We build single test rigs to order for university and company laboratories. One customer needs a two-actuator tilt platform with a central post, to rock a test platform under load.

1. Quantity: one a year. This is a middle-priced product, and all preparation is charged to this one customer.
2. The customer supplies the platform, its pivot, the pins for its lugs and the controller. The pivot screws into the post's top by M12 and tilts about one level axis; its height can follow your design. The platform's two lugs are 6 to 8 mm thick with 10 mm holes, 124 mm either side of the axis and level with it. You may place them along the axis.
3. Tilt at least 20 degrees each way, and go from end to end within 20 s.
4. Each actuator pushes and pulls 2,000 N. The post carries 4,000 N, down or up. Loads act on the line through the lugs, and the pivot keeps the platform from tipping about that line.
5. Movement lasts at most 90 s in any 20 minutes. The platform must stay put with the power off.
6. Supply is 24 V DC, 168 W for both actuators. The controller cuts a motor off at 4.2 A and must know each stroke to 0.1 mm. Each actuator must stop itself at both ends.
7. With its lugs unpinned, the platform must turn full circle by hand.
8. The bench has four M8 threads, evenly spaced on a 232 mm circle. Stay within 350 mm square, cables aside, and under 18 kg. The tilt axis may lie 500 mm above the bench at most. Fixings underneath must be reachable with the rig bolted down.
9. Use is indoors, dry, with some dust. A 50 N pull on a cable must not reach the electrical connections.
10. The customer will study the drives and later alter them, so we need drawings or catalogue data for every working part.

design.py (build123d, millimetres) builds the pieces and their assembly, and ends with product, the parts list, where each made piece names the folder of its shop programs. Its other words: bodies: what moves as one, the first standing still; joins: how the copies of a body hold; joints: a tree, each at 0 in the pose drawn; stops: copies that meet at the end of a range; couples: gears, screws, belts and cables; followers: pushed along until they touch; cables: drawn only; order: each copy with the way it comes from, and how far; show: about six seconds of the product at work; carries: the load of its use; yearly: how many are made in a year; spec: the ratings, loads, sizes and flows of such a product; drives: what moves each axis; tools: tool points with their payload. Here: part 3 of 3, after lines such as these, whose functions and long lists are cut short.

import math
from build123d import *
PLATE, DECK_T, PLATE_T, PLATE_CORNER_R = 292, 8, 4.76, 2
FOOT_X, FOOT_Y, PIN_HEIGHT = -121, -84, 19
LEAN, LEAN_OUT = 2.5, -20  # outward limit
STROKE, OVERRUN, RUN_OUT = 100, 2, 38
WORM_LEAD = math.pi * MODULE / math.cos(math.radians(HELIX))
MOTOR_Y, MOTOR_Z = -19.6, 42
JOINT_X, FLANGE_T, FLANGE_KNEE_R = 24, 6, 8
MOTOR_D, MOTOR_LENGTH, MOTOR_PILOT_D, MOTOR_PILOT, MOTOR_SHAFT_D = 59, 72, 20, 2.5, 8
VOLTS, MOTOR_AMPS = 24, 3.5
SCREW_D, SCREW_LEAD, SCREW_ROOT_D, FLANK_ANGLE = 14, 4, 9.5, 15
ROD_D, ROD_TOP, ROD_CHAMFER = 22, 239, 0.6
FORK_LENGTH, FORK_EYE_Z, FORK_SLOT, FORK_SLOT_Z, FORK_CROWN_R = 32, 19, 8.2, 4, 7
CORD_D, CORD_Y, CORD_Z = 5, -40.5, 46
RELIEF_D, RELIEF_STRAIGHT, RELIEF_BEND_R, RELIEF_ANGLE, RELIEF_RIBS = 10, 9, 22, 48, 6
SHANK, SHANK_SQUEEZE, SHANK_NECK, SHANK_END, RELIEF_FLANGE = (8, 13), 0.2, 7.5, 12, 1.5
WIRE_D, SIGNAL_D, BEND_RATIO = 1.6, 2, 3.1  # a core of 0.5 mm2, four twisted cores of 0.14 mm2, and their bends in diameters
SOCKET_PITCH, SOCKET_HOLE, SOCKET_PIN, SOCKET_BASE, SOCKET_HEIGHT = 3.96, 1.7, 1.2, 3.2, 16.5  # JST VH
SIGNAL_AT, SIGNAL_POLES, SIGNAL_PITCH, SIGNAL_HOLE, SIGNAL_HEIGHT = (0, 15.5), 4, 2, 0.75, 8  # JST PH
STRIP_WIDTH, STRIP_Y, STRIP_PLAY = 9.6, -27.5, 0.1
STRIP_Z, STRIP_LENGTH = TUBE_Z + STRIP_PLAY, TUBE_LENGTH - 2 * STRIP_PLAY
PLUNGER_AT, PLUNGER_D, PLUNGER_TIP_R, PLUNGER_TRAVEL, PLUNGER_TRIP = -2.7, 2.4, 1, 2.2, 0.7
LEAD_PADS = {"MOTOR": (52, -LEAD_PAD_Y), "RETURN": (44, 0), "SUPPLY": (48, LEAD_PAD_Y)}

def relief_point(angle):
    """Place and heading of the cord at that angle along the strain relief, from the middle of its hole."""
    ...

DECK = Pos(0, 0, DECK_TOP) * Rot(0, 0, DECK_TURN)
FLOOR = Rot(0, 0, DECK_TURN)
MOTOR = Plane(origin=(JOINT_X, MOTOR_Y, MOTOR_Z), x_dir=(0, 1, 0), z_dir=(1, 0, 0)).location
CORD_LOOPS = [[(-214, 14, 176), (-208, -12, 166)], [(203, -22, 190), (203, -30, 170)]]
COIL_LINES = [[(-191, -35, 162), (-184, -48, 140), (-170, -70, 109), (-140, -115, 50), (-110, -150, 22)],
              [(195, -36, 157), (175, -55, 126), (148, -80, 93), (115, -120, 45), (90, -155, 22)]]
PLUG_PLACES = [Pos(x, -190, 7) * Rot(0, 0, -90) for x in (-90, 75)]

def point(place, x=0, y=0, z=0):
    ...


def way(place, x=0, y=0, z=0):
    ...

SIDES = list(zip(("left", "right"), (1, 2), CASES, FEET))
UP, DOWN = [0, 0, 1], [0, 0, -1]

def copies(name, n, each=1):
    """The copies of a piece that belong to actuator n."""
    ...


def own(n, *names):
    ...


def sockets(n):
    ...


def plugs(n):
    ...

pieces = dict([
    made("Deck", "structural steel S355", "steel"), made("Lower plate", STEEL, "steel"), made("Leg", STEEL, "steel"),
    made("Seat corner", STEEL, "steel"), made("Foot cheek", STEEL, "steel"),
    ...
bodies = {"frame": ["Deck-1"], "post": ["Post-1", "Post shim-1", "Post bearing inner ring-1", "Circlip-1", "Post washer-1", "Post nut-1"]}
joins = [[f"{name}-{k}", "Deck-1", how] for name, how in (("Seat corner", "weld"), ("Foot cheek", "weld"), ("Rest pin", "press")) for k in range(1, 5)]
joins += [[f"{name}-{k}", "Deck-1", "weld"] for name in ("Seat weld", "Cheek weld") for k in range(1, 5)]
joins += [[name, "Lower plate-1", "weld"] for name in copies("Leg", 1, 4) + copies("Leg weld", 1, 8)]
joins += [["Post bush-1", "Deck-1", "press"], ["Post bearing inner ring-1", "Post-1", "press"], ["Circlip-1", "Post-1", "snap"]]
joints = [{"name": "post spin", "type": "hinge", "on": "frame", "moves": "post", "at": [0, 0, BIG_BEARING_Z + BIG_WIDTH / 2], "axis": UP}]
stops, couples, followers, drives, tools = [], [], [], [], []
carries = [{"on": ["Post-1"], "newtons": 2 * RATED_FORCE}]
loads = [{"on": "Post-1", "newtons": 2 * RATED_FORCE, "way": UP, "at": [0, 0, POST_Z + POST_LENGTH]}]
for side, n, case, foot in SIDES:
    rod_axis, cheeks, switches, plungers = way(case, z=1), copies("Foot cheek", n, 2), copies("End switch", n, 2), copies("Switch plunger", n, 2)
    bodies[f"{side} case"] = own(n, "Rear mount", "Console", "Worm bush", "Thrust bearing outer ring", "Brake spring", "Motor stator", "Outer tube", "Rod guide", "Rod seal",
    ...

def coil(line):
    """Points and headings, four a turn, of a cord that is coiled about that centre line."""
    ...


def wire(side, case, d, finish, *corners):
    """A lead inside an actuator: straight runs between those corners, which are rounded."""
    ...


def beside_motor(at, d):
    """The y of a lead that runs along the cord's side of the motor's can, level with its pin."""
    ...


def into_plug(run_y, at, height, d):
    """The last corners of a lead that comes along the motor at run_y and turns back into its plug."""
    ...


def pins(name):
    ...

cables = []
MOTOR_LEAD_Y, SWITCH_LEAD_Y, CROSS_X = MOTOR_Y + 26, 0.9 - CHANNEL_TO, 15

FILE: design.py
for (side, n, case, foot), loop, line, plug_place in zip(SIDES, CORD_LOOPS, COIL_LINES, PLUG_PLACES):
    entry = case * Pos(0, CORD_Y, CORD_Z)
    through = [[f"{side} case", point(entry, SHANK_END), way(entry, x=-1)]]
    through += [[f"{side} case", point(entry, *at), way(entry, *heading)] for at, heading in map(relief_point, (0, RELIEF_ANGLE))]
    through += [["frame", list(at), list((Vector(after) - Vector(before)).normalized())] for before, at, after in zip([through[-1][1], *loop], loop, [*loop[1:], line[0]])]
    cables.append({"d": CORD_D, "finish": "#d9d2c8 plastic", "through": [*through, *coil(line), ["frame", point(plug_place), way(plug_place, x=1)]]})
    for finish, z, cord_pin, motor_pin in zip(("brown plastic", "blue plastic"), (CORD_Z - WIRE_D, CORD_Z), pins("cord"), pins("motor")):
        y = beside_motor(cord_pin, WIRE_D)
        cables.append(wire(side, case, WIRE_D, finish, (SHANK_END, CORD_Y, z), (SHANK_END + 4, CORD_Y, z), (JOINT_X - 3, y, MOTOR_Z + cord_pin[1]),
                           *into_plug(y, cord_pin, SOCKET_HEIGHT, WIRE_D)))
        cables.append(wire(side, case, WIRE_D, finish, (JOINT_X + MOTOR_LENGTH, MOTOR_LEAD_Y, MOTOR_Z + motor_pin[1]), *into_plug(MOTOR_LEAD_Y, motor_pin, SOCKET_HEIGHT, WIRE_D)))
    y, z = beside_motor(SIGNAL_AT, SIGNAL_D), CORD_Z + (WIRE_D + SIGNAL_D) / 2
    cables.append(wire(side, case, SIGNAL_D, "grey plastic", (SHANK_END, CORD_Y, z), (SHANK_END + 4.5, CORD_Y, z),
                       (JOINT_X - 1, y, MOTOR_Z + SIGNAL_AT[1]), *into_plug(y, SIGNAL_AT, SIGNAL_HEIGHT, SIGNAL_D)))
    for (along, x), pin in zip(LEAD_PADS.values(), pins("switches")):
        y, z, pad_z = beside_motor(pin, WIRE_D), MOTOR_Z + pin[1], STRIP_Z + along
        cables.append(wire(side, case, WIRE_D, "black plastic", (x, STRIP_Y - WIRE_D / 2, pad_z), (x, SWITCH_LEAD_Y, pad_z - 8), (x, SWITCH_LEAD_Y, z), (CROSS_X, SWITCH_LEAD_Y, z),
                           (CROSS_X, y, z), *into_plug(y, pin, SOCKET_HEIGHT, WIRE_D)))


def put(names, heading, travel, **more):
    return {"put": names, "from": heading, "travel": travel, **more}


def actuator_steps(side, n, case):
    """Spindle, rod and tube are built on the bench as one column, which the neck then leads into socket and bearing."""
    above, below, front, rear = way(case, z=1), way(case, z=-1), way(case, x=1), way(case, x=-1)
    switches, plungers, cover_screws = copies("End switch", n, 2), copies("Switch plunger", n, 2), copies("Cover screw", n, 4)
    housing = [
        {"put": own(n, "Gear housing")},
        put(own(n, "Strain relief"), rear, 15),
        {"put": own(n, "Cord keeper"), "path": [way(case, y=SHANK[0] + 1), way(case, x=25)]},
        put(copies("Keeper screw", n, 2), front, 25),
    ]
    spindle = [
        {"put": own(n, "Lead screw")},
        put(own(n, "Key"), front, 10),
        put(own(n, "Worm wheel"), below, 30),
        put(own(n, "Brake spring"), below, 25),
        put(own(n, "Drive nut"), above, 100, lead=SCREW_LEAD, at=point(case)),
        put(own(n, "Screw guide"), above, 12),
        put(own(n, "Guide screw"), above, 20),
        put(own(n, "Push rod"), above, 95),
    ]
    column = [
        {"put": own(n, "Outer tube")},
        put(own(n, "Neck seal"), below, 60),
        {"group": f"{side} switch board", "steps": [{"put": own(n, "Switch board")}, *[put(list(pair), way(case, y=1), 10) for pair in zip(switches, plungers)]]},
        put([f"@{side} switch board"], above, 130),
        {"group": f"{side} spindle", "steps": spindle},
        put([f"@{side} spindle"], below, 195, aside={plungers[0]: way(case, y=-PLUNGER_TRAVEL)}),  # the lug presses the lower switch as it passes
        {"group": f"{side} guide", "steps": [{"put": own(n, "Rod guide")}, put(own(n, "Rod seal"), below, 10)]},
        put([f"@{side} guide"], above, 80),
        put(own(n, "Tube cap"), above, 80),
        put(own(n, "Fork"), above, 15),
    ]
    return [
        {"put": own(n, "Console")},
        put(own(n, "Worm bush"), rear, 15),
        put(own(n, "Thrust bearing outer ring", "Thrust bearing inner ring"), below, 25),
        {"group": f"{side} housing", "steps": housing},
        put([f"@{side} housing"], rear, 55),
        put(copies("Housing screw", n, 2), below, 15),
        {"group": f"{side} column", "steps": column},
        put([f"@{side} column"], above, 100),
        put(copies("Tube screw", n, 2), front, 15),
        put(own(n, "Neck nut"), rear, 10),
        put(own(n, "Neck screw"), front, 25),
        put(own(n, "Motor stator", "Motor rotor"), front, 50, lead=WORM_LEAD, at=point(case * MOTOR)),
        put(copies("Motor screw", n, 2), front, 85),
        put(own(n, "End washer"), below, 15),
        put(own(n, "End screw"), below, 25),
        put(own(n, "Rear mount"), below, 20),
        put(copies("Mount screw", n, 4), below, 20),
        put(own(n, "Sensor magnet"), front, 10),
        put(copies("Board post", n, 4), front, 15),
        {"group": f"{side} connector board", "steps": [{"put": own(n, "Connector board")}, put(sockets(n), front, 15)]},
        put([f"@{side} connector board"], front, 20),
        put(copies("Board screw", n, 4), front, 30),
        put(plugs(n), front, 15),
        put(own(n, "Motor cover"), front, 110),
        put(cover_screws[:2], rear, 25),
        put(cover_screws[2:], front, 25),
    ]


def four(name):
    return copies(name, 1, 4)


order = [
    {"group": "deck", "steps": [{"put": ["Deck-1"]}, put(four("Seat corner"), UP, 15), put(four("Foot cheek"), UP, 15),
                                put(four("Seat weld"), UP, 50), put(four("Cheek weld"), UP, 40), put(four("Rest pin"), UP, 50), put(["Post bush-1"], DOWN, 15)]},
    {"group": "stand", "steps": [{"put": ["Lower plate-1"]}, put(four("Leg"), UP, 20), put(copies("Leg weld", 1, 8), UP, 150)]},
    {"put": ["@stand"]},
    put(["@deck"], UP, 20),
    put(four("Deck screw"), UP, 25),
    {"group": "post", "steps": [{"put": ["Post-1"]}, put(["Post shim-1"], DOWN, 85), put(["Post bearing inner ring-1", "Post bearing outer ring-1"], DOWN, 85),
                                put(["Circlip-1"], DOWN, 65)]},
    put(["@post"], UP, 85),
    *[put([f"Seat screw-{k + 1}"], way(DECK * Rot(0, 0, 90 * k), x=1), 25) for k in range(4)],
    *[{"put": [name], "path": [[0, 0, -30], way(FLOOR, x=PLATE / 2 + 30)]} for name in ("Post washer-1", "Post nut-1")],
]
for side, n, case, foot in SIDES:
    order += [{"group": f"{side} actuator", "steps": actuator_steps(side, n, case)}, put([f"@{side} actuator"], way(case, z=1), 40),
              put(own(n, "Foot pin"), way(case, y=-1), 30), put(own(n, "Pin clip"), way(foot, x=-1), 15), put(own(n, "Cord plug"), UP, 20)]

# The platform, which isn't fitted, rocks on the post about one axis parallel to the foot pins, and is level at mid-stroke. Its lugs lie this far from that axis
PLATFORM_ARM, PLATFORM_TILT = 124, 23.5


def tilted(angle):
    """Strokes and feet with the platform at that angle: each fork moves in its own foot's plane, short of the inner stop."""
    drawn, move = ROD_TOP + FORK_EYE_Z, {}
    for side, sign in (("left", 1), ("right", -1)):
        inward = -FOOT_X - PLATFORM_ARM * math.cos(math.radians(angle))
        high = drawn - RUN_OUT + STROKE / 2 + sign * PLATFORM_ARM * math.sin(math.radians(angle))
        move[f"{side} stroke"] = round(math.hypot(inward, high) - drawn, 1)
        move[f"{side} foot"] = round(math.degrees(math.atan2(inward, high)) - LEAN, 1)
    return move


product = {
    "name": "Two-actuator tilt mechanism with central post",
    "yearly": 1,
    "pieces": pieces, "bodies": bodies, "joins": joins, "joints": joints, "stops": stops, "couples": couples, "followers": followers,
    "drives": drives, "tools": tools, "carries": carries, "cables": cables, "order": order,
    # Forks and post stand in one line, so the rods are a push-pull pair for one tilt: they are set to mid-stroke for the platform, and from there always run against each other.
    "show": [
        {"move": {**tilted(0), "post spin": 180}, "seconds": 1},
        {"move": tilted(PLATFORM_TILT), "seconds": 1.3},
        {"move": tilted(0), "seconds": 1.2},
        {"move": tilted(-PLATFORM_TILT), "seconds": 1.3},
        {"move": tilted(0), "seconds": 1.2},
    ],
    "spec": {"grams": 17300, "volts": VOLTS, "watts": 2 * VOLTS * MOTOR_AMPS, "mates": [["Post-1", "M12"]], "loads": loads},
}
